Subject: Feeding machine for our carousel press

We build four-station carousel heat transfer presses. At the unloading station, our customers still need a worker who pulls off the carrier film, takes out the printed textile and piles it up. We want an automatic feeding machine that stands beside the press and does this handling. We would take 60 a year.

The press turns out 180 pieces an hour. Films and textiles measure up to 300 x 300 mm and weigh up to 0.5 kg each. Textiles are 120 to 300 mm wide, and an operator should be able to change over without tools. The pile must reach at least 100 mm, and may weigh 20 kg.

The platen's top is 854 mm above the floor. Your base must stay behind a line on the floor. The platen's near edge hangs 30 mm over your side of that line, the textile overhangs the platen by another 30 mm towards you, and the film starts 20 mm in from the platen's edge. Above the station you may reach 500 mm past the line, but while the carousel turns, the 200 mm above the platens must be free. The press has contacts for "open" and "indexed", and waits for "ready" and "clear".

Behind the line there is 1400 mm of depth. The machine must roll through a doorway 800 mm wide and 2000 mm high, weigh less than 300 kg, and not topple at a tilt of 10 degrees. The site offers 220 V single phase, 900 W at most, and air at 0.4 to 0.6 MPa. The workshop is warm and full of lint.

We need an emergency stop, and nothing that moves down near the floor may crush a foot or a hand.

**Design reasoning**

**Where the work lies**

I measure everything from the front of a column at the back of the machine. The base runs 940 mm forward to the customer's line. That puts the textile's hem at 880, the platen's edge at 910 and the film's edge at 930. One cycle lasts 3600 / 180 = 20 s. The film has to be peeled from one edge. The textile can be pinched only at its 30 mm overhang, with one finger above it and one below.

**Reaching over a carousel**

A portal would need a leg in the carousel's path. A jointed arm with a metre of reach swings its elbow out beside the machine. All the long moves lie on one line, so I choose a fixed cantilever beam, 1350 mm long, on a welded column.

The beam is a 110 x 12 mm steel plate screwed to an 80 x 40 x 6 mm steel box. An aluminium beam would be lighter, but under steel rails it would curl in the press's warmth. Acting together, plate and box have a second moment of about 680,000 mm⁴. With both heads forward, an estimated 8.5 kg at 1157 mm and 10.5 kg at 865 mm, the beam sags about 0.5 mm at the film head. Eight M10 screws hold it to a 15 mm root plate; a dowel and a diamond pin locate it.

**Two heads that share the platen**

On one rail the carriages would block each other: with both heads at their front limits, the carriages overlap by 26 mm. The finger carriage therefore hangs from a size-20 rail under the plate, and the film carriage rides on another on top of the box. The film head always stays the outer one. A photoelectric switch stops the heads from closing in, about 25 mm before a buffer between them is met.

Each axis has a 200 W servo, a 5:1 gearbox and a 24-tooth 5M pulley. That gives 0.64 x 5 x 0.9 / 0.0191 = 150 N, and 3000 / 5 x 0.12 = 72 m/min. The heavier carriage with its load needs 10.5 x 5 = 53 N to accelerate at 5 m/s², plus friction.

**Lifting without bending a piston rod**

The finger head's middle hangs about 100 mm beside its lift, which would load a bare piston rod sideways. A size-15 rail takes that moment, and a 25 mm cylinder only pushes and pulls, through a floating joint. At 0.4 MPa it lifts with 412 mm² x 0.4 = 165 N, against 74 N for an estimated 7.5 kg. Each slide is held on its rail block by four M4 screws of class 12.9, whose grip keeps the head plumb when the carriage brakes at 5 m/s²: 7.5 x 5 x 0.32 = 12 N m, against about 4 x 5000 x 0.15 x 0.018 = 54 N m. The servo's peak force would ask for about 100 N m, so the quick stop needs a gentler ramp.

**Getting hold of a film's edge**

Four 22 mm cups lift the film near its edge. At 0.05 MPa of vacuum and 20 mm effective diameter they hold 63 N, but peeling would pull them off one side first. So a thin steel jaw then swings in under the edge and nips it against a silicone pad. Its ears rise behind the edge, so the film may be wider than the jaw. At 0.5 MPa the cylinder gives 157 N on a 14.5 mm lever, about 190 N on the film. The cups hang on a sprung bar with 12 mm of float, 5 of which is used at the platen. They land with 30 to 41 N instead of the lift's full force.

**Pinching cloth**

Needles could mark the textile, and cups leak through it. Two pairs of soft silicone fingers curl at 0.1 MPa. Each gives about 0.5 N m / 0.081 m = 6 N at its tip. With friction of 0.5 on both faces, two pairs hold 12 N; the heaviest piece weighs 5 N.

The fingers tilt through 90 degrees: level to take the hem, plumb to lay it down. At 0.4 MPa the tilt cylinder gives at least 94 N x 22.7 mm = 2.1 N m. The load needs 0.8 N m, and the bar itself an estimated 0.7. Star knobs set the pairs 74 to 292 mm apart.

**A table that sinks with the pile**

The lowered, plumb fingers end at 705 mm, and a sensor watches the pile's top at 698. The table steps down to keep it there. An air cylinder would not hold small steps, so I use a 16 x 5 ball screw. Its nut turns and the screw travels with the table, its lower end passing through the deck. At 1.1 N m the stepper lifts 2π x 0.9 x 1.1 / 0.005 = 1240 N, against about 400 N for table and pile. A power-off brake holds it.

The pile's middle sits at most 345 mm ahead of the screw. Its 69 N m, and an estimated 30 from the table itself, are taken between two round rails high up and two ball bushings about 280 mm lower, roughly 350 N at each level. Two ribs lead that load down.

**What 60 a year allows**

That number carries no moulds or castings. Frame and covers are laser-cut, sawn, folded and welded steel, powder-coated. Most moving brackets are milled from 6061 aluminium, with 1 mm deep registers that locate posts and slides. The rail seats are milled into plate and box, because neither is straight enough as delivered. The belt guard, a shell over two pulleys, is printed in nylon. Rails, gearboxes, cylinders, fingers, chains and all electrics but one board are bought.

A welded column isn't accurate, so shims set the table's rail blocks, and wide holes let the lift's foot plate and screw plate find their place before they are tightened.

**Air, wires and stopping**

Each head has its own cable chain on top of the beam. Loops below the chains allow for lift, tilt and finger spacing. The hood draws its air through a filter mat, and the rail blocks of the belt axes, the lifts and the table have wipers. The interface board, drawn bare, takes two relays for "ready" and "clear" and two optocouplers for "open" and "indexed".

The stop button gives the drives a quick stop and dumps the air at once, then takes off their torque after 0.3 s. Check valves hold both lifts and the tilt. The cover under the table hangs in slots: a foot lifts it, and after 2.5 mm its switch stops the machine. The remaining 5.5 mm is 0.18 s at 30 mm/s. Only the quick stop is that fast: the brake acts after 0.3 s, or 9 mm. Before release, the table's brake and motor supply must be put on an instant output of the safety relay, through a contactor of their own.

**Assembly and service**

The frame is welded and coated first, then takes the table lift as a unit. The beam is built on the bench, with its rails, carriages and film drive, and bolted on. Covers, heads, chains and hood follow. The finger drive is screwed on from below, so it comes off with the beam in place. Both beam belts are open lengths, tensioned by jack screws at the tip. The beam's far wall slides off for greasing, and the back panel opens the valves.

**Check against the brief**

- **Rate:** to be tested. The moves add up to about 8 s if none overlap, of the 20 available; peeling may have to run slower.
- **Handling:** missed for the film. It is pulled off, but until there is a catcher a worker has to take it away.
- **Reach:** met. Level fingers reach 996 mm and need about 905; the film's edge at 930 lies within the film axis's travel.
- **Loads:** 0.5 kg a head and 20 kg on the table are met by calculation. The grip on textile that sticks to the platen is to be tested.
- **Textile width and changeover:** met. The closest setting spans 104 mm over the fingers, and only knobs are turned. The pile sensor looks in at 40 degrees, so the side of a 120 mm wide pile lies 164 / cos 40° = 214 mm from it. A range of 200 would miss piles narrower than about 140 mm, so I use a laser distance switch that sees even black cloth up to 300 mm.
- **Pile:** met, 123 mm.
- **Free space over the platens:** met with the heads drawn back; 246 mm stays free under the beam.
- **Press contacts:** the socket and the board are there; the board's circuit has to be completed and tried on the press.
- **Overhang and depth:** met, 419 mm past the line and 1233 mm behind it.
- **Doorway:** met, 647 mm over the stop button and isolator, 1780 mm high.
- **Mass:** met, 245 kg.
- **Tilt:** estimated at 14 degrees, to be tested.
- **Supply:** met for continuous running. Two 200 W motors and 240 W at 24 V draw about 750 W at 85 % efficiency. At peak torque and full speed it would be about 1700 W, so the drives' torque must be limited to stay under 900. At 0.4 MPa the lifts (165 N against at most 83) and the tilt (2.1 N m against 1.5) are strong enough; the jaw's hold on a film that sticks and the ejectors' vacuum at that pressure are to be tested.
- **Warmth and lint:** to be tested.
- **Emergency stop:** provided; stopping distances are to be tested.
- **Crushing near the floor:** 51 mm stays free under the cover at its lowest, and the trip guard covers thicker things, but not safely until the brake is rewired as above; then to be tested.

Besides the brake's wiring, three weak spots remain. Folding a 300 mm film right over takes 600 mm of travel, and the head has about 140 mm ahead of the film's edge. It loosens roughly the first 95 mm going forward, then pulls the rest off backwards at a flat angle, which may drag the textile. No catcher is built for spent film, and a full-length one clears the platen only when the head is back over the table. Before release, a catcher must be added there that leads the film off beside the pile; how it leaves the textile's way free has to be worked out. And the heads run at 1 m/s with no guard of their own, so the machine can't be released without a fence that runs from the column up to the press, with the buttons and the screen left outside it, and a gate whose switch stops it. Where the fence can run and how high it must be have to be worked out from the press's outline, which the buyer has yet to give. The model lacks the catcher, the fence, the gate with its switch and the table's own contactor.

design.py (build123d, millimetres) builds the pieces and their assembly, and ends with product, the parts list, where each made piece names the folder of its shop programs. Its other words: bodies: what moves as one, the first standing still; joins: how the copies of a body hold; joints: a tree, each at 0 in the pose drawn; after: joints that move first; stops: copies that meet at the end of a range; loops: pins that close a linkage; couples: gears, screws, belts and cables; springs: their two ends; cables: drawn only; order: each copy with the way it comes from, and how far; show: about six seconds of the product at work; along: threaded on before the wire is fixed; carries: the load of its use; yearly: how many are made in a year; spec: the ratings, loads, sizes and flows of such a product; drives: what moves each axis; tools: tool points with their payload; unit: two parts of one bought reducer or screw. Part 1 of 6:

FILE: design.py
"""Two-head feeding robot for a carousel heat transfer press.

x runs across the machine, the beam points to -y, and y = 0 is the front of the column.
Each piece is built about its own origin; the line above its function says what it is made of and where its copies stand.
"""
import functools
import math

from build123d import *


# ---- Base and column
HALF, COLUMN_D, BASE_REACH = 295, 260, 940
DECK_Z, DECK_T, COLUMN_Z = 175, 4, 1180
TUBE_W, BASE_WALL, BASE_R, COLUMN_WALL, COLUMN_R, VENT_D = 40, 3, 4, 5, 6, 5  # walls and vents
SKIRT_H, POST_D, SIDE_HEADER_H, HEADER_H = 80, 70, 90, 50
INNER, SKIRT_Z = HALF - TUBE_W, DECK_Z - DECK_T - SKIRT_H
CROSS_RAIL_Y = (135, -90, -480)
PAD_T, PAD_W = 8, 115
FOOT_X, FOOT_Y, FOOT_THREAD = 237, (-886, 205), 12
CASTER_X, CASTER_Y, CASTER_Z = 222, (-760, 85), SKIRT_Z - PAD_T
WHEEL_D, WHEEL_W, CASTER_TRAIL = 70, 40, 26
CASTER_TURNS = (-37, -37, 75, 40)
SHEET = 2  # all covers
DOOR_W, DOOR_Z = 116, (177, 1088)
DOOR_HOLES = ((254, 14), (206, 18.6))  # height, diameter
HOUSING_Y, HOUSING_Z, AIR_PLATE_Y = 88, 798, 232
ROOT_T, ROOT_HALF, SEAT = 15, 75, 1  # SEAT: depth of every milled seat and register
ROOT_BOLT_X, ROOT_BOLT_Y, DOWEL_Y, DOWEL_D, PIN_SHANK_D = 60, (18, 55, 92, 203), 150, 8, 10
ENTRY_X, ENTRY_Y, ENTRY_SIZE, ENTRY_PITCH, ENTRY_T = 178, 86, (96, 64), 15, 6  # the two cable ways into the hood

# ---- Hood
HOOD_HALF, HOOD_FRONT, HOOD_BACK, HOOD_Z, HOOD_R, SEAM_Z = 300, -47, 290, 1533, 46, 1483
SCREEN_Y, SCREEN_Z, SCREEN_CUT = 88, 1345, (192, 138)  # cut-out of a 7 inch panel
BUTTON_Y, STOP_Y, BUTTON_Z, BUTTON_D, STOP_D = (176, 118, 59), 0, 1231, 19, 22
LAMP_X, LAMP_Y = -232, 137
ISOLATOR_AT, FAN_AT = (215, 1270), (195, 1410)  # y, z on the far side
PANEL_Y, PANEL_T, DIN_X, DIN_Z = 6, 3, 80, 1450  # face of the electrical plate and its rail
BOARD_AT, BOARD_SIZE, BOARD_T, BOARD_HOLES, BOARD_LIFT = (5, 1340), (100, 64), 1.6, (45, 27), 8

# ---- Beam
BEAM_HALF, BEAM_BOTTOM, BEAM_TOP, BEAM_START, BEAM_TIP = 73, 1125, 1290, -40, -1350
PLATE_Z, PLATE_T, PLATE_HALF = 1165, 12, 55
SPINE_X, SPINE_Z, SPINE_W, SPINE_H, SPINE_T, SPINE_R, SPINE_Y = 10, PLATE_Z + PLATE_T, 80, 40, 6, 12, (-1272, 100)  # box section EN 10219
SPINE_TOP = SPINE_Z + SPINE_H
GUIDE_X, GUIDE_H, BLOCK_L, BLOCK_STEP, GUIDE_PITCH = 26, 30, 76, 82, 60  # size 20 profile rail
PULLEY_TEETH, BELT_PITCH, PULLEY_R, BELT_T, BELT_W, GEAR_RATIO = 24, 5, 18.6, 2.4, 20, 5  # HTD 5M
MOUNT_TO_BELT, MOUNT_H, MOUNT_T, GEARBOX_L, GEARBOX_PILOT, GEARBOX_CIRCLE = 22, 35, 8, 82, 60, 75  # flange of a PLQE060 gearbox
X1_Y, X1_RANGE, X1_BELT_X, X1_BELT_Z, X1_DRIVE_Y, X1_IDLER_Y = -165, (-25, 725), -20, 1137, 100, -1312
X2_Y, X2_RANGE, X2_BELT_X, X2_BELT_Z, X2_DRIVE_Y, X2_IDLER_Y = -887, (-255, 295), -8, 1213, 150, -1303
X2_AHEAD = 70  # the film head hangs this far ahead of its carriage, clear of the level fingers
X2_CARRIAGE_Y = X2_Y + X2_AHEAD
OVERTRAVEL, BUFFER_D, BUFFER_L = 25, 16, 20  # each belt axis works between its limit switches, this far inside its buffers
CARRIAGE_T, CLAMP_T, CLAMP_HALF, CLAMP_PLATE_T = 10, 12, 42, 5.5  # the clamp holds eight teeth of each end of the belt
IDLER_W, IDLER_SEAT, WASHER_T, BEARING_SEAT_D = 24, 12, 3, 21.99  # seat of a 6900 bearing: 22 M7
END_BLOCK_Y = -1340
END_BLOCK_X = (-41, -5, 31)  # its screws, reached from the open tip
WINDOW_Y, WINDOW_Z, WINDOW_X = -1305, 1199, -88
CHAIN_W, CHAIN_H, CHAIN_START = 50, 22, -140
FINGER_CHAIN, FILM_CHAIN = (-13, 30, 17, 14, 1387), (43, 27.5, 35, 9, 1377)  # x, pitch, links in the lower and the upper run, height of the moving end

# ---- Finger head
Z1_STROKE, LIFT_POST_X, LIFT_ARM_Z = 80, 78, 1104  # down, the level fingers pinch at the platen's height of 854
LIFT_BORE, POST_T, POST_HALF, LIFT_RAIL_Y, LIFT_RAIL_Z, LIFT_RAIL_L, LIFT_GUIDE_H = 25, 10, 38, -20, 25, 160, 28  # both lifts, with a size 15 profile rail
LIFT_BLOCK_Z, SLIDE_W, SLIDE_T, LIFT_CYLINDER_AT, CYLINDER_PLATE_T = 152, 34, 16, (22, 18, 45), 10  # from the rail's seat and the top of the plate that is lifted
BAR_HALF, BAR_Y, BAR_T, BAR_Z, BAR_H = 195, -100, 12, 930, 73
GUSSET_T, GUSSET_SLOT_Y, GUSSET_SLOT_Z = 15, (-169, -223), (1028, 1077)
PIVOT_Y, PIVOT_Z, LEAN, TILT_RANGE, LUG_T = -131, 950, 45, (-45, 45), 12
LEVER_R, LEVER_HALF, TILT_STROKE, TILT_PINS, TILT_PIN_D = 34.5, 13, 50, 174, 8
GRIPPER_X, GRIPPER_LIMITS, GRIPPER_Y = (-88, 128), (37, 146), 16
KNOB_DROP, SLIDER_DROP, MOUNT_DROP, BASE_DROP, KNUCKLE_DROP = 31, 23, 41, 62, 84  # below the pivot, with the fingers plumb
FINGER_W, FINGER_T, FINGER_L, FINGER_GAP, FINGER_RIBS = 30, 24, 81, 2, 5
SENSOR_ARM_X, SENSOR_ARM_T, SENSOR_AT = 243, 6, (-268, 740)

# ---- Film head
Z2_STROKE, UPRIGHT_X, Z2_PLATE_Z, CROSS_ARM_Z, CYLINDER_COVER_Z = 90, -86, 1070, 1076, 1260  # down, the cups would be 5 under the platen's top
FRAME_Z, FRAME_T, FRAME_X, FRAME_Y = 988, 10, (-186, 210), (-903, -806)
FLOAT_X, FLOAT_Y, FLOAT_Z, FLOAT_T, FLOAT_HALF = 22, -828, 968, 8, 20
FLOAT_ROD_X, FLOAT_SPRING_X, FLOAT_ROD_L, GUIDE_ARM_T = 145, 113, 70, 8  # either side of the bar's middle
SUCTION_X, SUCTION_L, SUCTION_Z, SUCTION_T, JAW_PAD_T = 10, 154, 943, 12, 3
CUP_X, CUP_Y = (-60, -30, 30, 60), -836
JAW_PIVOT, JAW_T, JAW_SWING, JAW_LUG_T, JAW_LEVER_R, JAW_LEVER_ANGLE = (-801, 961.5), 3, 90, 12, 16.8, -30  # y, z; the lever's angle with the jaw shut
JAW_CYLINDER_X, JAW_CYLINDER_Z, JAW_STROKE, JAW_ROD_D, JAW_RELIEF_R = -35, 1008, 25, 8, 4
SPRING_D, SPRING_WIRE, AIR_BRACKET_Y = 9, 0.9, X2_Y - 40

# ---- Table and its lift
TABLE_Z, TABLE_HALF, TABLE_Y, TABLE_SKIRT, ARM_Z, TABLE_RANGE = 650, 209, (-700, 10), 27, 585, (-80, 80)  # at its lowest, the lift cover stays 51 over the deck
TABLE_SCREW_Y = [-47 - 194 * k for k in range(4)]
ROUND_RAIL_Y, ROUND_RAIL_Z, ROUND_RAIL_L, ROUND_BLOCK_Z = 25, 425, 300, 620  # SBR16
COVER_HALF, COVER_Y, COVER_Z = 202, (-80, 14), (306, 575)
TRIP_X, TRIP_Z, TRIP_GIVE, TRIP_BUSH_D = (-148, 0, 148), 561, 8, 10  # the cover hangs in slots: what lies under it lifts it and stops the table
ROD_X, ROD_Y, ROD_D, FOOT_PLATE_T = 57, 50, 12, 10
JACK_Z, JACK_T, STEPPER_X, LIFT_TEETH, SCREW_LEAD, SCREW_END_Z = 438, 12, 110, 36, 5, 240
UPPER_SHELF_Z, LOWER_SHELF_Z, SHELF_T, BUFFER_T = 620, 315, 8, 5
NUT_Z, LIFT_BELT_Z, STEPPER_Z, BRIDGE_T = JACK_Z - 52, JACK_Z + 36, JACK_Z + 20, 6
STACK_CORNER, STACK_Z, STACK_TURN = (-256, 0), 698, 40  # the stack sensor is turned to the rear edge of the pile
SWITCH_T, SWITCH_GAP, OVERRUN, HOME_STEP = 7, 2, 5, 36  # the limit switches sense steel to 4; the slow table's trip 5 before its buffers

# ---- Standard holes: clearance, pitch, counterbore
CLINCH_NUTS = {3: (4.2, 6.3, 1.5), 4: (5.4, 7.9, 2), 5: (6.4, 8.7, 2)}  # hole, diameter, height
COMPACT = {20: (36, 37, 22), 25: (40, 39, 26)}  # ISO 21287 cylinders by bore: side, length less the stroke, pitch of the M5 holes
ROD_SHOULDER, ROD_THREAD_L = 6, 16  # their rod of 10 ends in M8
WASHERS = {4: (9, 0.8), 5: (10, 1), 6: (12, 1.6), 8: (16, 1.6)}  # ISO 7089
THREADS = {3: (3.4, 0.5, 6.5), 4: (4.5, 0.7, 8), 5: (5.5, 0.8, 10), 6: (6.6, 1, 11), 8: (9, 1.25, 15), 10: (11, 1.5, 18), 12: (13.5, 1.75, 20)}
X, Y, Z = Vector(1, 0, 0), Vector(0, 1, 0), Vector(0, 0, 1)
CUT, SIDES = Mode.SUBTRACT, (-1, 1)

STEEL, SHEET_STEEL, GALVANISED, ALU = "mild steel S235", "steel DC01", "galvanised steel DX51D", "aluminium 6061-T6"
GREY, BLACK, BRIGHT, ZINC = "#5f6b6d paint", "#17191b paint", "aluminium", "zinc steel"
BLACK_PLASTIC, WHITE_PLASTIC = "#131517 plastic", "#eef0ec plastic"

# ---- Frames that several pieces stand in
X1_DRIVE = Pos(X1_BELT_X, X1_DRIVE_Y, X1_BELT_Z - MOUNT_TO_BELT)
X2_DRIVE = Pos(X2_BELT_X + MOUNT_TO_BELT, X2_DRIVE_Y, X2_BELT_Z) * Rot(0, -90, 0)
DRIVES = (X1_DRIVE, X2_DRIVE)
IDLERS = (Pos(X1_BELT_X, X1_IDLER_Y, X1_BELT_Z), Pos(X2_BELT_X, X2_IDLER_Y, X2_BELT_Z) * Rot(0, 90, 0))
GUIDES = (Pos(GUIDE_X, X1_Y, PLATE_Z + SEAT) * Rot(0, 180, 0), Pos(GUIDE_X, X2_CARRIAGE_Y, SPINE_TOP - SEAT))
CLAMPS = (Pos(X1_BELT_X + PULLEY_R + BELT_T, X1_Y, X1_BELT_Z) * Rot(0, 90, 0), Pos(X2_BELT_X, X2_CARRIAGE_Y, X2_BELT_Z + PULLEY_R + BELT_T))
SWING = Pos(0, PIVOT_Y, PIVOT_Z) * Rot(-LEAN, 0, 0)
GRIPPERS = [SWING * Pos(x, GRIPPER_Y, 0) for x in GRIPPER_X]
FINGERS = [g * Rot(0, 0, turn) * Pos(0, (FINGER_T + FINGER_GAP) / 2, -KNUCKLE_DROP) for g in GRIPPERS for turn in (0, 180)]
CASTERS = [Pos(s * CASTER_X, y, CASTER_Z) for y in CASTER_Y for s in SIDES]
AXES, FINGER_NAMES = ("finger", "film"), ("near lower finger", "near upper finger", "far lower finger", "far upper finger")


# ======================================================================= Parts list and screws

PIECES, PLACES, BODY_OF, SCREWS, JOINS = {}, {}, {}, [], []


def listed(name, facts, places, on):
    places = places if isinstance(places, (list, tuple)) else [places]
    PIECES[name], PLACES[name] = facts, list(places)
    for k in range(len(places)):
        BODY_OF[f"{name}-{k + 1}"] = on if isinstance(on, str) else on[k * len(on) // len(places)]
    return functools.cache


def made(name, material, finish, places, on="frame", **more):
    """Lists a piece that the shop makes. on: its body, or several that share the copies evenly."""
    return listed(name, dict(folder=name.lower().replace(" ", "_"), material=material, finish=finish, **more), places, on)


def bought(name, sold_as, finish, grams, places, on="frame", **more):
    return listed(name, dict(bought=sold_as, finish=finish, **({"grams": grams} if grams else {}), **more), places, on)


def spot(frame, *point):
    return (frame * Pos(*point)).position


def heading(frame, way):
    return spot(frame, *way) - frame.position


def thread(d, pitch, start, end, male=False):
    return {"male": male, "d": d, "pitch": pitch, "from": list(start), "to": list(end)}


def screws(head, d, length, grip, way, points, through, into, sunk=0, frame=Pos(), reach=(), sheet=0, grade=""):
    """A pattern of screws. points: where the heads bear; way: where the shanks point; grip: what they pass before the thread;
    sunk: depth of the counterbore; reach: the moves that lead from the hole's mouth to the open, where that isn't straight on;
    sheet: the thickness of what they go into, where that is thin and takes clinch nuts; grade: the property class of black steel screws, where stainless ones won't do."""
    for point in points:
        SCREWS.append(dict(name=f"{head} screw M{d}x{length}", head=head, d=d, nominal=length, length=length - (WASHERS[d][1] if head == "Washer" else 0), grip=grip + sheet,
                           sunk=sunk, at=spot(frame, *point), way=heading(frame, way), through=[through] if isinstance(through, str) else through,
                           into=f"Clinch nut M{d}" if sheet else into, host=into if sheet else None, sheet=sheet, reach=tuple(map(tuple, reach)), grade=grade))


def nearest(name, screw):
    """The number of the copy whose origin lies nearest to where the screw's thread begins."""
    point = screw["at"] + screw["way"] * screw["grip"]
    return min(range(len(PLACES[name])), key=lambda k: (PLACES[name][k].position - point).length) + 1


def screws_in(name):
    """The screws that meet a piece, once each, in the piece's own coordinates."""
    found = {}
    for s in SCREWS:
        if name in (s["into"], s["host"], *s["through"]):
            back = PLACES[name][nearest(name, s) - 1].inverse()
            at, way = spot(back, *s["at"]), heading(back, s["way"])
            found[tuple(round(v, 2) + 0 for v in (*at, *way))] = dict(s, at=at, way=way, tapped=name == s["into"], first=s["through"][:1] == [name])
    return list(found.values())


def screw_holes(part, name):
    """Clearance holes, counterbores, countersinks, tapped holes and holes for clinch nuts, for the screws that meet this piece."""
    cutters = []
    for s in screws_in(name):
        d, (clear, pitch, bore) = s["d"], THREADS[s["d"]]
        if s["tapped"]:
            full, core = math.ceil(s["length"] + 1.5 * pitch), (d - pitch) / 2
            drilled = full + math.ceil(2 * pitch)
            walls = sorted((p - s["at"]).dot(s["way"]) for p, _ in part.part.find_intersection_points(Axis(s["at"], s["way"])))
            out = next(w for w in walls if w > s["grip"] + 0.5)
            if out < drilled + d / 2:
                steps = [(d / 2, s["grip"]), (d / 2, out + 0.1)]
            else:
                steps = [(d / 2, s["grip"]), (d / 2, full), (core, full), (core, drilled)]
            if "bought" in PIECES[name]:
                PIECES[name].setdefault("threads", []).append(thread(d, pitch, s["at"] + s["way"] * s["grip"], s["at"] + s["way"] * min(full, out)))
        elif name == s["host"]:
            steps = [(CLINCH_NUTS[d][0] / 2, z) for z in (s["grip"] - s["sheet"], s["grip"])]
        else:
            steps = [(clear / 2, 0), (clear / 2, s["grip"])]
            if s["first"] and s["sunk"]:
                steps = [(bore / 2, -s["sunk"]), (bore / 2, 0), *steps]
            if s["first"] and s["head"] == "Countersunk":
                rim = 1.12 * d + 0.1
                steps = [(rim, 0), (clear / 2, rim - clear / 2), steps[1]]
        with BuildPart() as cutter:
            turned([(0, steps[0][1]), *steps, (0, steps[-1][1])])
        cutters.append(Plane(s["at"], z_dir=s["way"]) * cutter.part)
    if cutters:
        add(cutters, mode=CUT)


def join(how, first, *others):
    JOINS.extend([first, other, how] for other in others)


# ======================================================================= Features

def across(axis, level):
    """The sketch plane square to an axis: (y, z) for X, (x, z) for Y, (x, y) for Z."""
    return Plane.YZ.offset(level) if axis == X else Plane.XZ.offset(-level) if axis == Y else Plane.XY.offset(level)


def block(x0, x1, y0, y1, z0, z1, mode=Mode.ADD):
    with Locations(((x0 + x1) / 2, (y0 + y1) / 2, (z0 + z1) / 2)):
        Box(abs(x1 - x0), abs(y1 - y0), abs(z1 - z0), mode=mode)


def outline(plane, corners):
    """A closed sketch through corners (u, v) or (u, v, radius)."""
    with BuildSketch(plane) as sketch:
        Polygon(*[c[:2] for c in corners], align=None)
        for u, v, *radius in corners:
            if radius and radius[0]:
                fillet(sketch.vertices().sort_by_distance((u, v, 0))[0], radius[0])
    return sketch.sketch


def prism(axis, a, b, corners, mode=Mode.ADD):
    extrude(outline(across(axis, min(a, b)), corners), abs(b - a), dir=axis, mode=mode)


def panel(axis, a, b, u0, u1, v0, v1, radius, mode=Mode.ADD):
    """A rectangle with round corners, extruded from a to b."""
    prism(axis, a, b, [(u0, v0, radius), (u1, v0, radius), (u1, v1, radius), (u0, v1, radius)], mode)


def rounds(axis, a, b, d, centres=((0, 0),), mode=Mode.ADD):
    with BuildSketch(across(axis, min(a, b))) as sketch:
        with Locations(*centres):
            Circle(d / 2)
    extrude(sketch.sketch, abs(b - a), dir=axis, mode=mode)


def holes(axis, a, b, d, centres=((0, 0),)):
    rounds(axis, a, b, d, centres, CUT)


def register(axis, level, u, v, size_u, size_v):
    """A shallow pocket under a face, whose long sides locate a plate of this section; it runs on past the plate's ends, for the cutter."""
    u_half, v_half = (size_u / 2 + 0.05, size_v / 2 + 5) if size_u < size_v else (size_u / 2 + 5, size_v / 2 + 0.05)
    panel(axis, level - SEAT, level, u - u_half, u + u_half, v - v_half, v + v_half, 4.5, CUT)


def blind_hole(at, way, d, depth, point=118):
    """A hole that ends in the drill's point."""
    with BuildPart(mode=Mode.PRIVATE) as cutter:
        turned([(0, 0), (d / 2, 0), (d / 2, depth), (0, depth + d / 2 / math.tan(math.radians(point / 2)))])
    add(Plane(at, z_dir=way) * cutter.part, mode=CUT)


def tapped_hole(at, way, d, depth):
    """A blind thread for a stud, with its drilled hole two pitches deeper."""
    pitch = THREADS[d][1]
    core, drilled = (d - pitch) / 2, depth + math.ceil(2 * pitch)
    with BuildPart(mode=Mode.PRIVATE) as cutter:
        turned([(0, 0), (d / 2, 0), (d / 2, depth), (core, depth), (core, drilled), (0, drilled)])
    add(Plane(at, z_dir=way) * cutter.part, mode=CUT)


def slots(axis, a, b, width, ends):
    with BuildSketch(across(axis, min(a, b))) as sketch:
        for p, q in ends:
            SlotCenterPoint(((p[0] + q[0]) / 2, (p[1] + q[1]) / 2), q, width)
    extrude(sketch.sketch, abs(b - a), dir=axis, mode=CUT)


def hexagon(axis, a, b, flats, centre=(0, 0), mode=Mode.ADD):
    with BuildSketch(across(axis, min(a, b))) as sketch:
        with Locations(centre):
            RegularPolygon(flats / 2, 6, major_radius=False)
    extrude(sketch.sketch, abs(b - a), dir=axis, mode=mode)


def turned(profile, mode=Mode.ADD):
    """A profile of (r, z) revolved about z."""
    revolve(outline(Plane.XZ, profile), Axis.Z, mode=mode)


def beside(line, distance):
    """The line of straights that runs at a distance to the left of another."""
    ways = [(Vector(q) - Vector(p)).normalized() for p, q in zip(line, line[1:])]
    lefts = [Vector(-w.Y, w.X) for w in (ways[0], *ways, ways[-1])]
    return [tuple(Vector(p) + (m + n) * (distance / (1 + m.dot(n))))[:2] for p, m, n in zip(line, lefts, lefts[1:])]


def folded(axis, a, b, line, t=SHEET, radius=None):
    """Bent sheet: line is one face of its section, and the metal lies to the left of it."""
    radius, other = radius or t, beside(line, t)
    lefts = [(Vector(q) - Vector(p)).cross(Vector(r) - Vector(q)).Z > 0 for p, q, r in zip(line, line[1:], line[2:])]
    near, far = ([0, *(radius + t * (left == outside) for left in lefts), 0] for outside in (True, False))
    prism(axis, a, b, [(*p, r) for p, r in zip(line, near)] + [(*p, r) for p, r in zip(other, far)][::-1])


def tube(axis, a, b, u, v, wall, radius):
    panel(axis, a, b, -u / 2, u / 2, -v / 2, v / 2, radius)
    panel(axis, a, b, wall - u / 2, u / 2 - wall, wall - v / 2, v / 2 - wall, radius - wall, CUT)


def grid(us, vs):
    return [(u, v) for u in us for v in vs]


def both(size):
    return (-size, size)


def circle(d, count, start=0):
    return [(d / 2 * math.cos(a), d / 2 * math.sin(a)) for a in (math.radians(start + 360 * k / count) for k in range(count))]


def flat(level, points, axis=Z):
    """Points of a sketch as points in space."""
    return [(level, u, v) if axis == X else (u, level, v) if axis == Y else (u, v, level) for u, v in points]


# ======================================================================= Base and column

def base_rail(length):
    with BuildPart() as part:
        tube(X, -length / 2, length / 2, TUBE_W, SKIRT_H, BASE_WALL, BASE_R)
        for s in SIDES:
            end = s * length / 2
            prism(Z, -SKIRT_H, SKIRT_H, [(end, -TUBE_W / 2), (end, TUBE_W / 2), (end - s * TUBE_W, TUBE_W / 2)], CUT)
        holes(Y, 0, TUBE_W, VENT_D)
    return part.part


BASE_MID, SKIRT_MID, POST_X = (COLUMN_D - BASE_REACH) / 2, SKIRT_Z + SKIRT_H / 2, HALF - TUBE_W / 2


@made("Side rail", STEEL, GREY, [Pos(s * POST_X, BASE_MID, SKIRT_MID) * Rot(0, 0, s * 90) for s in SIDES])
def make_side_rail():
    return base_rail(COLUMN_D + BASE_REACH)


@made("End rail", STEEL, GREY, [Pos(0, TUBE_W / 2 - BASE_REACH, SKIRT_MID), Pos(0, COLUMN_D - TUBE_W / 2, SKIRT_MID) * Rot(0, 0, 180)])
def make_end_rail():
    return base_rail(2 * HALF)


@made("Cross rail", STEEL, GREY, [Pos(0, y, SKIRT_MID) for y in CROSS_RAIL_Y])
def make_cross_rail():
    with BuildPart() as part:
        tube(X, -INNER, INNER, TUBE_W, SKIRT_H, BASE_WALL, BASE_R)
        holes(Z, -SKIRT_H, 0, VENT_D)
    return part.part


@made("Deck", STEEL, GREY, Pos(0, 0, DECK_Z))
def make_deck():
    with BuildPart() as part:
        panel(Z, -DECK_T, 0, -HALF, HALF, -BASE_REACH, COLUMN_D, 2)
        holes(Z, -DECK_T, 0, 26, [*grid(both(FOOT_X), FOOT_Y), (0, 0)])  # the feet's stems and the ball screw pass
        screw_holes(part, "Deck")
    return part.part


PAD_HOLES = [(0, 0), (FOOT_X - CASTER_X, CASTER_Y[0] - FOOT_Y[0])]  # foot and caster
FOOT_PAD_Z = SKIRT_Z + BASE_R


@made("Corner pad", STEEL, GREY, [Pos(-FOOT_X, FOOT_Y[0], SKIRT_Z - PAD_T / 2), Pos(FOOT_X, FOOT_Y[0], SKIRT_Z - PAD_T / 2) * Rot(0, 180, 0)],
      threads=[thread(FOOT_THREAD, 1.75, (*p, -PAD_T / 2), (*p, PAD_T / 2)) for p in PAD_HOLES])
def make_corner_pad():
    side, front, length = FOOT_X - HALF, -BASE_REACH - FOOT_Y[0], 235
    with BuildPart() as part:
        panel(Z, -PAD_T / 2, PAD_T / 2, side, side + PAD_W, front, front + length, 2)
        holes(Z, -PAD_T, PAD_T, FOOT_THREAD, PAD_HOLES)
    return part.part


@made("Caster pad", STEEL, GREY, [Pos(s * CASTER_X, CASTER_Y[1], CASTER_Z) * Rot(0, 0, 90 - s * 90) for s in SIDES],
      threads=[thread(FOOT_THREAD, 1.75, (0, 0, 0), (0, 0, PAD_T))])
def make_caster_pad():
    with BuildPart() as part:
        panel(Z, 0, PAD_T, HALF - CASTER_X - PAD_W, HALF - CASTER_X, -45, 45, 2)
        holes(Z, 0, PAD_T, FOOT_THREAD)
    return part.part


@made("Foot pad", STEEL, GREY, [Pos(-FOOT_X, FOOT_Y[1], FOOT_PAD_Z + PAD_T / 2), Pos(FOOT_X, FOOT_Y[1], FOOT_PAD_Z + PAD_T / 2) * Rot(0, 180, 0)],
      threads=[thread(FOOT_THREAD, 1.75, (0, 0, -PAD_T / 2), (0, 0, PAD_T / 2))])
def make_foot_pad():  # in the rear corner, inside the skirt
    with BuildPart() as part:
        block(FOOT_X - INNER, 45, -45, COLUMN_D - TUBE_W - FOOT_Y[1], -PAD_T / 2, PAD_T / 2)
        holes(Z, -PAD_T, PAD_T, FOOT_THREAD)
    return part.part


@made("Jack pad", STEEL, GREY, Pos(0, 0, DECK_Z - DECK_T))
def make_jack_pad():  # spans two cross rails under the deck and takes the lift's screws
    with BuildPart() as part:
        block(-60, 60, CROSS_RAIL_Y[1] + TUBE_W / 2, CROSS_RAIL_Y[0] - TUBE_W / 2, -PAD_T, 0)
        holes(Z, -PAD_T, 0, 26)
        screw_holes(part, "Jack pad")
    return part.part


def post(name, spare=()):
    with BuildPart() as part:
        tube(Z, 0, COLUMN_Z - DECK_Z, TUBE_W, POST_D, COLUMN_WALL, COLUMN_R)
        if spare:
            holes(Y, -POST_D, 0, 5, [(0, z - DECK_Z) for z in spare])
        screw_holes(part, name)
    return part.part


@made("Near post", STEEL, GREY, Pos(-POST_X, POST_D / 2, DECK_Z))
def make_near_post():
    return post("Near post", spare=(449, 480))


@made("Far post", STEEL, GREY, Pos(POST_X, POST_D / 2, DECK_Z))
def make_far_post():
    return post("Far post")


@made("Near rear post", STEEL, GREY, Pos(-POST_X, COLUMN_D - POST_D / 2, DECK_Z))
def make_near_rear_post():
    return post("Near rear post")


@made("Far rear post", STEEL, GREY, Pos(POST_X, COLUMN_D - POST_D / 2, DECK_Z))
def make_far_rear_post():
    return post("Far rear post")


def header(name, length, height):
    with BuildPart() as part:
        tube(X, -length / 2, length / 2, TUBE_W, height, COLUMN_WALL, COLUMN_R)
        reached = [(s["at"].X, s["at"].Y) for s in screws_in(name) if s["first"]]  # the hood's screws go in from below, through these holes
        holes(Z, -height, 0, *((12, reached) if reached else (VENT_D,)))
        screw_holes(part, name)
    return part.part


@made("Side header", STEEL, GREY, [Pos(s * POST_X, COLUMN_D / 2, COLUMN_Z - SIDE_HEADER_H / 2) * Rot(0, 0, 90) for s in SIDES])
def make_side_header():
    return header("Side header", COLUMN_D - 2 * POST_D, SIDE_HEADER_H)


FRONT_HEADER_L = INNER - ROOT_HALF - 1


@made("Front header", STEEL, GREY, [Pos(s * (INNER - FRONT_HEADER_L / 2), TUBE_W / 2, COLUMN_Z - HEADER_H / 2) for s in SIDES])
def make_front_header():
    return header("Front header", FRONT_HEADER_L, HEADER_H)


@made("Rear header", STEEL, GREY, Pos(0, COLUMN_D - TUBE_W / 2, COLUMN_Z - HEADER_H / 2))
def make_rear_header():
    return header("Rear header", 2 * INNER, HEADER_H)


ENTRY_AT = [Pos(s * ENTRY_X, ENTRY_Y, PLATE_Z) for s in SIDES]
ENTRY_PORTS = grid([(k - 2.5) * ENTRY_PITCH for k in range(6)], [(k - 1.5) * ENTRY_PITCH for k in range(4)])


@made("Root plate", STEEL, GREY, Pos(0, 0, PLATE_Z))
def make_root_plate():  # carries the beam
    tongue, back, (w, d) = ROOT_HALF + 1, COLUMN_D - TUBE_W, ENTRY_SIZE
    with BuildPart() as part:
        prism(Z, -ROOT_T, 0, [(-tongue, 0), (1, 0), (1, 24, 3), (43, 24, 3), (43, 0), (tongue, 0),  # the notch is for the finger carriage's rear stop
                              (tongue, TUBE_W), (INNER, TUBE_W), (INNER, back), (-INNER, back), (-INNER, TUBE_W), (-tongue, TUBE_W)])
        for s in SIDES:
            panel(Z, -ROOT_T, 0, s * ENTRY_X - w / 2, s * ENTRY_X + w / 2, ENTRY_Y - d / 2, ENTRY_Y + d / 2, 6, CUT)
        for x, pin in zip(both(ROOT_BOLT_X), (DOWEL_D, PIN_SHANK_D)):
            blind_hole((x, DOWEL_Y, 0), -Z, pin, 10.5)
        screw_holes(part, "Root plate")
    return part.part


@bought("Cable entry plate", "cable entry plate 114 x 82 with 24 membranes for 3 to 8 mm, IP54", "#b9bab2 plastic", 45, ENTRY_AT)
def make_cable_entry_plate():  # shuts the floor of the mains compartment; its membranes are drawn pierced
    w, d = (size / 2 + 9 for size in ENTRY_SIZE)
    with BuildPart() as part:
        panel(Z, 0, ENTRY_T, -w, w, -d, d, 4)
        holes(Z, 0, ENTRY_T, 8.2, ENTRY_PORTS)
        screw_holes(part, "Cable entry plate")
    return part.part


for at in ENTRY_AT:
    screws("Button", 4, 12, ENTRY_T, -Z, flat(ENTRY_T, grid(*(both(size / 2 + 4.5) for size in ENTRY_SIZE))), "Cable entry plate", "Root plate", frame=at)


@bought("Levelling foot", "levelling foot 76, M12 x 150, rubber sole", "chrome", 380, [Pos(x, y, 0) for x, y in grid(both(FOOT_X), FOOT_Y)],
        threads=[thread(FOOT_THREAD, 1.75, (0, 0, 38), (0, 0, 184), male=True)], material="steel")
def make_levelling_foot():
    with BuildPart() as part:
        turned([(0, 5), (38, 5), (38, 15, 1), (14, 29), (0, 29)])
        hexagon(Z, 29, 37, 19)
        turned([(0, 37), (FOOT_THREAD / 2, 37), (FOOT_THREAD / 2, 183), (FOOT_THREAD / 2 - 1, 184), (0, 184)])
    return part.part


@bought("Foot sole", "levelling foot 76, M12 x 150, rubber sole", "black rubber", 28, [Pos(x, y, 0) for x, y in grid(both(FOOT_X), FOOT_Y)], material="rubber")
def make_foot_sole():
    with BuildPart() as part:
        turned([(0, 0), (38, 0, 1.5), (38, 5), (0, 5)])
    return part.part


CASTER, CASTER_BODIES = "swivel caster 70 x 40, stem M12 x 15, 120 kg", [f"caster {k + 1}" for k in range(4)]
FORKS = [at * Rot(0, 0, turn) for at, turn in zip(CASTERS, CASTER_TURNS)]
AXLE = (-CASTER_TRAIL, 0, WHEEL_D / 2 - CASTER_Z)


@bought("Caster stem", CASTER, "blackened steel", 100, CASTERS, threads=[thread(FOOT_THREAD, 1.75, (0, 0, 0), (0, 0, 15), male=True)])
def make_caster_stem():
    r = FOOT_THREAD / 2
    with BuildPart() as part:
        hexagon(Z, -4, 0, 24)
        rounds(Z, -7, -4, 54)
        turned([(0, 15), (r - 1, 15), (r, 14), (r, -11.1), (10, -11.1), (10, -13), (0, -13)])  # king pin
    return part.part


@bought("Caster fork", CASTER, "blackened steel", 230, FORKS, CASTER_BODIES)
def make_caster_fork():
    x, _, z = AXLE
    gap = WHEEL_W / 2 + 1
    with BuildPart() as part:
        prism(Y, -gap - 3, gap + 3, [(26, -7), (26, -16), (x + 6, z - 15, 12), (x - 14, z - 8, 12), (x - 6, -7, 4)])
        block(-60, 60, -gap, gap, -11, -80, CUT)
        rounds(Z, -11, -7, 56)
        holes(Z, -11, -7, 12.1)
        rounds(Y, -gap, gap, 14, [(x, z)])  # the axle tightens on this bush
        holes(Y, -gap - 3, gap + 3, 10, [(x, z)])
    return part.part


AXLES, FORK_HALF = [f * Pos(*AXLE) * Rot(90, 0, 0) for f in FORKS], WHEEL_W / 2 + 4


@bought("Caster axle", "ISO4017 M10x55", ZINC, 0, [a * Pos(0, 0, FORK_HALF) for a in AXLES], CASTER_BODIES)
def make_caster_axle():
    with BuildPart() as part:
        hexagon(Z, 0, 6.4, 16)
        rounds(Z, -55, 0, 10)
    return part.part


def nut(bore, flats, height):
    with BuildPart() as part:
        hexagon(Z, 0, height, flats)
        holes(Z, 0, height, bore)
    return part.part


@bought("Caster nut", "ISO4035 M10", ZINC, 0, [a * Pos(0, 0, -FORK_HALF - 5) for a in AXLES], CASTER_BODIES)
def make_caster_nut():
    return nut(10, 16, 5)


@bought("Stem nut", "ISO4035 M12", ZINC, 0, [at * Pos(0, 0, PAD_T) for at in CASTERS])
def make_stem_nut():  # locks the caster in its pad
    return nut(FOOT_THREAD, 18, 6)


@bought("Foot nut", "ISO4032 M12", ZINC, 0, [Pos(x, y, z - 10.8) for x in both(FOOT_X) for y, z in zip(FOOT_Y, (CASTER_Z, FOOT_PAD_Z))])
def make_foot_nut():  # locks the foot against its pad
    return nut(FOOT_THREAD, 18, 10.8)


@bought("Caster wheel", CASTER, BLACK_PLASTIC, 190, AXLES, [f"{c} wheel" for c in CASTER_BODIES])
def make_caster_wheel():
    r, w = WHEEL_D / 2, WHEEL_W / 2
    side = [(7.05, w + 0.8), (11, w + 0.8), (12, w - 4), (r - 11, w - 4), (r - 10, w), (r, w, 5)]
    with BuildPart() as part:
        turned(side + [(u, -v, *rest) for u, v, *rest in side[::-1]])
    return part.part


@made("Side door", SHEET_STEEL, GREY, [Pos(s * HALF, COLUMN_D / 2, 0) * Rot(0, 0, 90 + s * 90) * Pos(0, 0, DOOR_Z[0]) for s in SIDES])
def make_side_door():
    w, tab, height = DOOR_W / 2, 18, DOOR_Z[1] - DOOR_Z[0]
    with BuildPart() as part:
        folded(Z, 0, height, [(TUBE_W, w + tab), (TUBE_W, w), (0, w), (0, -w), (TUBE_W, -w), (TUBE_W, -w - tab)])
        for z, d in DOOR_HOLES:
            holes(X, 0, SHEET, d, [(0, z - DOOR_Z[0])])
        screw_holes(part, "Side door")
    return part.part


for s, side in zip(SIDES, ("Near", "Far")):
    for y, name in ((POST_D - 10, f"{side} post"), (COLUMN_D - POST_D + 10, f"{side} rear post")):
        screws("Button", 4, 8, SHEET, X * s, flat(s * (INNER - SHEET), grid([y], (260, 1010)), X), "Side door", name, reach=[Y * -400])
    screws("Button", 4, 8, SHEET, X * s, flat(s * (INNER - SHEET), grid([AIR_PLATE_Y + 16], (810, 1080)), X), "Air plate", f"{side} rear post", reach=[Y * 100])
    screws("Button", 4, 8, SHEET, -Y, flat(COLUMN_D + SHEET, grid([s * POST_X], (220, 660, 1130)), Y), "Back panel", f"{side} rear post")


@made("Back panel", SHEET_STEEL, GREY, Pos(0, COLUMN_D, DECK_Z))
def make_back_panel():
    with BuildPart() as part:
        panel(Y, 0, SHEET, 10 - HALF, HALF - 10, 5, COLUMN_Z - DECK_Z - 5, 5)
        slots(Y, 0, SHEET, 6, [((x - 40, z), (x + 40, z)) for x, z in grid(both(70), range(90, 170, 16))])
        screw_holes(part, "Back panel")
    return part.part


@made("Air plate", GALVANISED, "#b9bab2 paint", Pos(0, AIR_PLATE_Y, HOUSING_Z))
def make_air_plate():  # ends at the inner housing, whose valves lie open once the back panel is off
    with BuildPart() as part:
        folded(Z, -28, 328, [(-INNER, 26), (-INNER, 0), (INNER, 0), (INNER, 26)])
        screw_holes(part, "Air plate")
    return part.part


HOUSING_WAY = (90, 235, 55, 125, 10)


@made("Inner housing", SHEET_STEEL, GREY, Pos(0, HOUSING_Y, DECK_Z))
def make_inner_housing():
    depth, height, half = AIR_PLATE_Y - HOUSING_Y, HOUSING_Z - DECK_Z, INNER - 5
    with BuildPart() as part:
        folded(X, -half, half, [(depth, height - 25), (depth, height), (0, height), (0, 0), (30, 0)])
        panel(Z, height - SHEET, height, *HOUSING_WAY, CUT)  # cables and tubes pass
        screw_holes(part, "Inner housing")
    return part.part


def grommet(x0, x1, y0, y1, radius):
    """Edging of U section round an opening in sheet that lies under z = 0"""
    lip, wall = 3, 1.5
    with BuildPart() as part:
        panel(Z, -SHEET, 0, x0, x1, y0, y1, radius)
        for z in (-SHEET - wall, 0):
            panel(Z, z, z + wall, x0 - lip, x1 + lip, y0 - lip, y1 + lip, radius + lip)
        panel(Z, -SHEET - wall, wall, x0 + wall, x1 - wall, y0 + wall, y1 - wall, radius - wall, CUT)
    return part.part


@bought("Housing grommet", "rubber grommet strip for 2 mm sheet, 413 long", "black rubber", 9, Pos(0, HOUSING_Y, HOUSING_Z), material="rubber")
def make_housing_grommet():
    return grommet(*HOUSING_WAY)


CLIP_X, MAINS_Y, AIR_Y = HALF - SHEET - 6, 100, 176


@bought("Cable clip", "self-adhesive clip for 8 mm cable or tube", BLACK_PLASTIC, 2, [Pos(CLIP_X, y, z) for y, zs in ((MAINS_Y, (450, 700, 950)), (AIR_Y, (480, 850))) for z in zs])
def make_cable_clip():  # inside the far door
    with BuildPart() as part:
        block(4.5, 6, -6, 6, -12, 12)
        rounds(Z, -5, 5, 11)
        holes(Z, -12, 12, 8.2)
    return part.part


screws("Button", 4, 8, SHEET, -Z, flat(DECK_Z + SHEET, grid((-200, -100, 100, 200), [HOUSING_Y + 20])), "Inner housing", "Deck")
screws("Button", 4, 8, SHEET, -Y, flat(AIR_PLATE_Y + SHEET, grid(both(200), [HOUSING_Z - 16]), Y), "Air plate", "Inner housing", sheet=SHEET)


# ======================================================================= Table and its lift

ROD_AT, ROD_Z = grid(both(ROD_X), both(ROD_Y)), DECK_Z + FOOT_PLATE_T
FRONT_RODS, CARRIAGE_Y, CARRIAGE_PLATE_T, ARM_T = grid(both(ROD_X), [-ROD_Y]), COVER_Y[0] + SHEET + 0.5, 6, 3
HOUSING_BOLTS, NUT_BOLTS, NEMA_23 = circle(70, 4, 45), circle(38, 4, 45), grid(*[both(23.57)] * 2)
FOOT_BOLTS, GUARD_SCREWS, BLOCK_FACE, DRIVER_HOLE_D = grid(both(24), both(54)), grid((-52, STEPPER_X + 43), [0]), INNER - 45, 9
STOP_POSTS, BRIDGE_SCREWS, SCREW_PLATE_BOLTS = grid(both(40), [-55]), grid([STEPPER_X - 18, STEPPER_X + 18], both(43)), grid(both(24), [0])
CARRIAGE_BACK, CARRIAGE_WIDE, RIB_X, SCREW_TOP_Z = CARRIAGE_Y + CARRIAGE_PLATE_T, 180, 164, UPPER_SHELF_Z - SHELF_T


@made("Foot plate", STEEL, GREY, Pos(0, 0, DECK_Z))
def make_foot_plate():
    with BuildPart() as part:
        panel(Z, 0, FOOT_PLATE_T, -ROD_X - 13, ROD_X + 13, -ROD_Y - 13, ROD_Y + 13, 4)
        holes(Z, 0, FOOT_PLATE_T, 26)
        holes(Z, 0, FOOT_PLATE_T, 8.5, FOOT_BOLTS)  # wide, to line the rods up with the round rails
        screw_holes(part, "Foot plate")
    return part.part


@made("Lift rod", "hardened shaft steel", "chrome", [Pos(x, y, ROD_Z) for x, y in ROD_AT])
def make_lift_rod():
    r, length = ROD_D / 2, JACK_Z - ROD_Z
    with BuildPart() as part:
        turned([(0, 0), (r - 0.5, 0), (r, 0.5), (r, length - 0.5), (r - 0.5, length), (0, length)])
        screw_holes(part, "Lift rod")
    return part.part


@made("Lift buffer", "rubber NBR", "black rubber", [Pos(x, y, JACK_Z - BUFFER_T) for x, y in FRONT_RODS])
def make_lift_buffer():
    with BuildPart() as part:
        rounds(Z, 0, BUFFER_T, 24)
        holes(Z, 0, BUFFER_T, ROD_D + 0.5)
    return part.part


@made("Jack plate", ALU, BRIGHT, Pos(0, 0, JACK_Z))
def make_jack_plate():
    x, y, end = ROD_X + 13, ROD_Y + 15, STEPPER_X + 48
    with BuildPart() as part:
        prism(Z, 0, JACK_T, [(-x, -y, 6), (-16, -y), (-16, 9 - y, 4.5), (16, 9 - y, 4.5), (16, -y), (x, -y, 6), (end, -52, 6), (end, 52, 6), (x, y, 6), (-x, y, 6)])  # the trip switch passes the notch
        holes(Z, 0, JACK_T, 58.4)
        holes(Z, 0, JACK_T, DRIVER_HOLE_D, FOOT_BOLTS)
        panel(Z, 0, JACK_T, STEPPER_X - 33, STEPPER_X + 31, -30, 30, 4.5, CUT)
        slots(Z, 0, JACK_T, 5.7, [((u - 3, v), (u + 1, v)) for u, v in BRIDGE_SCREWS])  # the motor slides to tension the belt
        screw_holes(part, "Jack plate")
    return part.part


@made("Motor bridge", ALU, BRIGHT, Pos(STEPPER_X, 0, STEPPER_Z))
def make_motor_bridge():  # brings the stepper's short shaft up to the belt
    with BuildPart() as part:
        block(-29, 29, -50, 50, JACK_Z + JACK_T - STEPPER_Z, BRIDGE_T)
        block(-29, 29, -30, 30, -JACK_T, 0, CUT)
        holes(Z, 0, BRIDGE_T, 38.2)  # NEMA 23 pilot
        screw_holes(part, "Motor bridge")
    return part.part


POST_TOP_Z = UPPER_SHELF_Z + TABLE_RANGE[0] - BUFFER_L
BUFFER_STUD = 10


@made("Stop post", "free-cutting steel 11SMnPb30", "blackened steel", [Pos(x, y, POST_TOP_Z) for x, y in STOP_POSTS], threads=[thread(6, 1, (0, 0, 0), (0, 0, -BUFFER_STUD - 2))])
def make_stop_post():  # ends the table's way down
    r, length = BUFFER_D / 2, POST_TOP_Z - JACK_Z - JACK_T
    with BuildPart() as part:
        turned([(0, -length), (r - 0.5, -length), (r, 0.5 - length), (r, -0.5), (r - 0.5, 0), (0, 0)])
        tapped_hole((0, 0, 0), -Z, 6, BUFFER_STUD + 2)
        screw_holes(part, "Stop post")
    return part.part


@made("Bearing housing", "steel C45", "blackened steel", Pos(0, 0, JACK_Z + JACK_T))
def make_bearing_housing():  # for two 6005
    with BuildPart() as part:
        turned([(21, -22), (28.5, -22), (29, -21.5), (29, 0), (42, 0), (42, 6), (24, 6), (23.5, 5.5), (23.5, -18), (21, -18)])
        screw_holes(part, "Bearing housing")
    return part.part


@made("Bearing ring", STEEL, ZINC, Pos(0, 0, JACK_Z + JACK_T + 6))
def make_bearing_ring():
    with BuildPart() as part:
        rounds(Z, 0, 3, 84)
        holes(Z, 0, 3, 42)
        screw_holes(part, "Bearing ring")
    return part.part


def bearing_ring(bore, outside, width, outer):
    split = bore + 0.32 * (outside - bore)
    with BuildPart() as part:
        rounds(Z, 0, width, outside if outer else split)
        holes(Z, 0, width, split + 0.1 if outer else bore)
    return part.part


NUT_BEARINGS = [Pos(0, 0, JACK_Z + z) for z in (-6, 6)]


@bought("Nut bearing outer ring", "BEARING 6005", "steel", 0, NUT_BEARINGS)
def make_nut_bearing_outer_ring():
    return bearing_ring(25, 47, 12, True)


@bought("Nut bearing inner ring", "BEARING 6005", "steel", 0, NUT_BEARINGS, "lift nut")
def make_nut_bearing_inner_ring():
    return bearing_ring(25, 47, 12, False)


HUB_THREAD, HUB_SEAT, NUT_BODY = (96.5, 107), JACK_Z - 6 - NUT_Z, (28, 32)  # the bearings' shoulder; diameter and length of an SFU1605 nut beyond its flange


@made("Nut hub", "steel C45", "blackened steel", Pos(0, 0, NUT_Z), "lift nut", threads=[thread(25, 1.5, (0, 0, HUB_THREAD[0]), (0, 0, HUB_THREAD[1]), male=True)])
def make_nut_hub():  # centres the ball nut in a 28 H7 socket, bored in the same chucking as the flange; carries its bearings and its pulley
    (low, high), socket, deep, set_z = HUB_THREAD, NUT_BODY[0] / 2, NUT_BODY[1] + 1, LIFT_BELT_Z - 12 - NUT_Z
    with BuildPart() as part:
        turned([(9, deep), (socket, deep), (socket, 0.5), (socket + 0.5, 0), (24, 0), (24, HUB_SEAT - 7), (15, HUB_SEAT - 7), (15, HUB_SEAT), (12.5, HUB_SEAT),
                (12.5, low - 3), (11.3, low - 3), (11.3, low), (12.5, low), (12.5, high - 1), (11.5, high), (9, high)])
        block(11.5, 13, -10, 10, set_z - 4, set_z + 4, CUT)  # flat for the pulley's set screw
        screw_holes(part, "Nut hub")
    return part.part


BALL_SCREW = "ball screw 16 x 5 x 380 with flanged nut SFU1605"


@bought("Ball nut", BALL_SCREW, "steel", 190, Pos(0, 0, NUT_Z), "lift nut")
def make_ball_nut():
    with BuildPart() as part:
        turned([(8.05, -10), (24, -10), (24, 0), (NUT_BODY[0] / 2 - 0.01, 0), (NUT_BODY[0] / 2 - 0.01, NUT_BODY[1]), (8.05, NUT_BODY[1])])
        screw_holes(part, "Ball nut")
    return part.part

@bought("Ball screw", BALL_SCREW, "steel", 520, Pos(0, 0, SCREW_TOP_Z), "table")
def make_ball_screw():
    length = SCREW_TOP_Z - SCREW_END_Z
    grooves = [p for z in range(3 - length, -15, SCREW_LEAD) for p in ((8, z), (6.7, z + 1.5), (8, z + 3))]  # helix drawn as rings
    with BuildPart() as part:
        turned([(0, -length), (8, -length), *grooves, (8, 0), (6, 0), (6, SHELF_T - 0.5), (0, SHELF_T - 0.5)])
        for s in SIDES:
            block(s * 5, s * 7, -7, 7, 0, SHELF_T, CUT)  # two flats key it to the screw plate
        screw_holes(part, "Ball screw")
    return part.part


HUB_NUT_H = 9


@bought("Hub lock nut", "lock nut KMK5 with its own locking screw, M25 x 1.5", "steel", 30, Pos(0, 0, LIFT_BELT_Z + 9), "lift nut", threads=[thread(25, 1.5, (0, 0, 0), (0, 0, HUB_NUT_H))])
def make_hub_lock_nut():  # the table hangs on it; its screw presses a steel insert into the hub's thread
    with BuildPart() as part:
        turned([(12.5, 0), (19, 0), (19, HUB_NUT_H - 2), (17, HUB_NUT_H), (12.5, HUB_NUT_H)])
        with PolarLocations(19, 4, 45):
            Box(4, 5, 20, mode=CUT)
        hexagon(X, 16, 19, 2.5, (0, HUB_NUT_H / 2), CUT)  # the locking screw's socket
    return part.part


def pulley(teeth, width, bore, set_d=0, hub=None):
    """HTD 5M pulley with two flanges; the origin lies in the middle of the teeth. hub: its diameter and length; it points to -z and takes the set screw, which else goes in between two teeth."""
    r, w = round(teeth * BELT_PITCH / 2 / math.pi - 0.5, 1), width / 2 + 0.5
    with BuildPart() as part:
        rounds(Z, -w, w, 2 * r)
        holes(Z, -w, w, 3.2, circle(2 * r - 1, teeth))
        for s in SIDES:
            rounds(Z, s * w, s * (w + 1), 2 * r + 5)
        if hub:
            rounds(Z, -w - 1 - hub[1], -w - 1, hub[0])
        holes(Z, -40, 40, bore)
        if set_d:
            holes(X, 0, r, set_d, [(0, -w - 2 - set_d / 2 if hub else 0)])
    return part.part


LIFT_PULLEY_R = round(LIFT_TEETH * BELT_PITCH / 2 / math.pi - 0.5, 1)


@bought("Nut pulley", "pulley HTD 5M, 36 teeth, 15 wide, bore 25", BRIGHT, 95, Pos(0, 0, LIFT_BELT_Z), "lift nut", threads=[thread(4, 0.7, (12.5, 0, -12), (16, 0, -12))])
def make_nut_pulley():
    return pulley(LIFT_TEETH, 15, 25, 4, (32, 9))


@bought("Stepper pulley", "pulley HTD 5M, 36 teeth, 15 wide, bore 8, without hub", BRIGHT, 115, Pos(STEPPER_X, 0, LIFT_BELT_Z), "lift rotor", threads=[thread(4, 0.7, (4, 0, 0), (26, 0, 0))])
def make_stepper_pulley():
    return pulley(LIFT_TEETH, 15, 8, 4)


def set_screw(d, length):
    with BuildPart() as part:
        turned([(0, 0), (d / 2, 0), (d / 2, 0.5 - length), (d / 2 - 0.5, -length), (0, -length)])
        hexagon(Z, -2, 0, d / 2, mode=CUT)
    return part.part


@bought("Set screw M4x6", "ISO4026 M4x6", "blackened steel", 0, Pos(17.5, 0, LIFT_BELT_Z - 12) * Rot(0, 90, 0), "lift nut")
def make_set_screw_m4x6():
    return set_screw(4, 6)


@bought("Set screw M4x20", "ISO4026 M4x20", "blackened steel", 0, Pos(STEPPER_X + 23.5, 0, LIFT_BELT_Z) * Rot(0, 90, 0), "lift rotor")
def make_set_screw_m4x20():
    return set_screw(4, 20)


def belt(span, r, width):
    """A belt round two equal pulleys, the first at the origin and the second along -y; its teeth are left off"""
    with BuildPart() as part:
        with BuildSketch(Plane.XY.offset(-width / 2)):
            SlotCenterPoint((0, -span / 2), (0, 0), 2 * (r + BELT_T))
            SlotCenterPoint((0, -span / 2), (0, 0), 2 * r, mode=CUT)
        extrude(amount=width)
    return part.part


@bought("Lift belt", "toothed belt HTD 400-5M-15", "black rubber", 25, Pos(0, 0, LIFT_BELT_Z) * Rot(0, 0, 90), material="rubber")
def make_lift_belt():
    return belt(STEPPER_X, LIFT_PULLEY_R, 15)


@made("Belt guard", "PA12", BLACK_PLASTIC, Pos(0, 0, JACK_Z + JACK_T))
def make_belt_guard():
    height, wall = LIFT_BELT_Z + 14 - JACK_Z - JACK_T, 2
    side = [(-46, 46, 20), (30, 46, 20), (55, 36, 20), (STEPPER_X + 38, 36, 6)]
    inside = [(-44, 44, 18), (29.6, 44, 18), (54.6, 34, 22), (STEPPER_X + 36, 34, 4)]
    with BuildPart() as part:
        prism(Z, 0, height, side + [(u, -v, r) for u, v, r in side[::-1]])
        panel(Z, 0, 4, GUARD_SCREWS[0][0] - 5, GUARD_SCREWS[1][0] + 5, -8, 8, 4)  # ears
        prism(Z, 0, height - wall, inside + [(u, -v, r) for u, v, r in inside[::-1]], CUT)
        block(STEPPER_X - 33, STEPPER_X + 31, -50, 50, 0, STEPPER_Z + BRIDGE_T + 0.5 - JACK_Z - JACK_T, CUT)  # over the motor's bridge
        holes(Z, 0, height, 42)  # round the lock nut
        screw_holes(part, "Belt guard")
    return part.part


STEPPER = "closed-loop stepper motor NEMA 23, 2 N m, 4 A, with 1000 line encoder and 24 V power-off brake 2 N m"


@bought("Stepper stator", STEPPER, BLACK, 1250, Pos(STEPPER_X, 0, STEPPER_Z))
def make_stepper_stator():  # NEMA 23: pilot 38.1, four plain holes on 47.14, shaft 8 x 21
    with BuildPart() as part:
        panel(Z, -76, 0, -28.5, 28.5, -28.5, 28.5, 4)
        for u, v in NEMA_23:  # the flange's screws are reached along the body
            panel(Z, -76, -5, *(math.copysign(edge, side) for side in (u, v) for edge in (19, 35)), 4, CUT)
        rounds(Z, -110, -76, 55)  # brake
        panel(Z, -128, -110, -24, 24, -24, 24, 12)  # encoder
        block(-12, 12, 25, 38, -74, -56)  # plug
        rounds(Z, 0, 1.6, 38.1)
        holes(Z, -66, -10, 36)
        holes(Z, -120, 2, 8.1)
        screw_holes(part, "Stepper stator")
    return part.part


@bought("Stepper rotor", STEPPER, "steel", 400, Pos(STEPPER_X, 0, STEPPER_Z), "lift rotor")
def make_stepper_rotor():
    with BuildPart() as part:
        rounds(Z, -118, 21, 8)
        rounds(Z, -65.9, -10.1, 35.5)
        block(3.5, 5, -4, 4, 6, 21, CUT)
    return part.part


@bought("Round rail", "supported round rail SBR16 x 300", BRIGHT, 770, [Pos(s * INNER, ROUND_RAIL_Y, ROUND_RAIL_Z) * Rot(0, 0, 90 + s * 90) for s in SIDES])
def make_round_rail():
    with BuildPart() as part:
        prism(Z, 0, ROUND_RAIL_L, [(0, -20), (5, -20), (5, -9), (12, -4), (19, -4), (19, 4), (12, 4), (5, 9), (5, 20), (0, 20)])
        rounds(Z, 0, ROUND_RAIL_L, 16, [(25, 0)])
        screw_holes(part, "Round rail")
    return part.part


@bought("Round rail block", "open ball bushing block SBR16UU with wipers", BRIGHT, 150,
        [Pos(s * (INNER - 25), ROUND_RAIL_Y, ROUND_BLOCK_Z) * Rot(0, 0, 90 + s * 90) for s in SIDES], "table")
def make_round_rail_block():
    with BuildPart() as part:
        block(-13, 20, -22.5, 22.5, -22.5, 22.5)
        holes(Z, -23, 23, 16.1)
        prism(Z, -23, 23, [(-13, -10), (-5, -5), (-5, 5), (-13, 10)], CUT)
        for s in SIDES:
            holes(Y, s * 19, s * 22.5, 4)  # sockets of the screws that set the bushing's play
        screw_holes(part, "Round rail block")
    return part.part


@bought("Ball bushing", "flanged linear ball bushing LMK12UU", "steel", 68, [Pos(x, y, LOWER_SHELF_Z + SHELF_T) for x, y in FRONT_RODS], "table")
def make_ball_bushing():
    with BuildPart() as part:
        panel(Z, 0, 6, -16, 16, -16, 16, 4)
        rounds(Z, 6, 30, 21)
        holes(Z, 0, 30, ROD_D + 0.06)
        screw_holes(part, "Ball bushing")
    return part.part


def table_arm(name, side):
    height, lip = TABLE_Z - ARM_Z - 5, 14
    with BuildPart() as part:
        folded(Y, TABLE_Y[0] + 5, 62, [(0, height), (0, 0), (-side * lip, 0)][::-side], ARM_T)
        screw_holes(part, name)
    return part.part


@made("Near table arm", STEEL, GREY, Pos(-TABLE_HALF, 0, ARM_Z), "table")
def make_near_table_arm():
    return table_arm("Near table arm", -1)


@made("Far table arm", STEEL, GREY, Pos(TABLE_HALF, 0, ARM_Z), "table")
def make_far_table_arm():
    return table_arm("Far table arm", 1)


@made("Block shim", "stainless steel 304", "steel", [Pos(s * TABLE_HALF, ROUND_RAIL_Y, ROUND_BLOCK_Z) * Rot(0, 0, 90 - s * 90) for s in SIDES], "table")
def make_block_shim():  # its thickness is chosen to suit the welded column
    with BuildPart() as part:
        panel(X, 0, BLOCK_FACE - TABLE_HALF, -22.5, 22.5, -22.5, 22.5, 1)
        screw_holes(part, "Block shim")
    return part.part


FLAG_HALF, FLAG_Y = 23, HOUSING_Y - SWITCH_T - SWITCH_GAP


@made("Switch flag", SHEET_STEEL, ZINC, Pos(ARM_T - TABLE_HALF, 0, ROUND_BLOCK_Z), "table")
def make_switch_flag():  # passes the table's three switches; its slots set the gap
    y = ROUND_RAIL_Y + 16
    with BuildPart() as part:
        folded(Z, -FLAG_HALF, FLAG_HALF, [(-20, FLAG_Y - SHEET), (0, FLAG_Y - SHEET), (0, y - 8)])
        slots(X, 0, SHEET, 5.5, [((y - 2, z), (y + 2, z)) for z in both(15)])
    return part.part


@made("Lift carriage", STEEL, GREY, Pos(0, CARRIAGE_Y, LOWER_SHELF_Z), "table")
def make_lift_carriage():
    span, arm, trip = TABLE_HALF - ARM_T, ARM_Z - LOWER_SHELF_Z, TRIP_Z - LOWER_SHELF_Z
    side = [(CARRIAGE_WIDE, 0, 3), (CARRIAGE_WIDE, arm + 8, 3), (span, arm + 8), (span, arm + 58)]
    with BuildPart() as part:
        prism(Y, 0, CARRIAGE_PLATE_T, side + [(-u, *rest) for u, *rest in side[::-1]])
        panel(Y, 0, CARRIAGE_PLATE_T, -135, 135, 45, 180, 20, CUT)
        slots(Y, 0, CARRIAGE_PLATE_T, TRIP_BUSH_D + 1, [((x, trip + 0.5), (x, trip + TRIP_GIVE - 0.5)) for x in TRIP_X])
        screw_holes(part, "Lift carriage")
    return part.part


@made("Carriage rib", STEEL, GREY, [Pos(x, CARRIAGE_BACK, LOWER_SHELF_Z + SHELF_T) for x in (-RIB_X - CARRIAGE_PLATE_T, RIB_X)], "table")
def make_carriage_rib():  # leads the table's tipping moment down to the ball bushings
    height = UPPER_SHELF_Z - LOWER_SHELF_Z - SHELF_T
    with BuildPart() as part:
        prism(X, 0, CARRIAGE_PLATE_T, [(6, 0), (36, 0), (48, height), (6, height), (0, height - 6), (0, 6)])
    return part.part
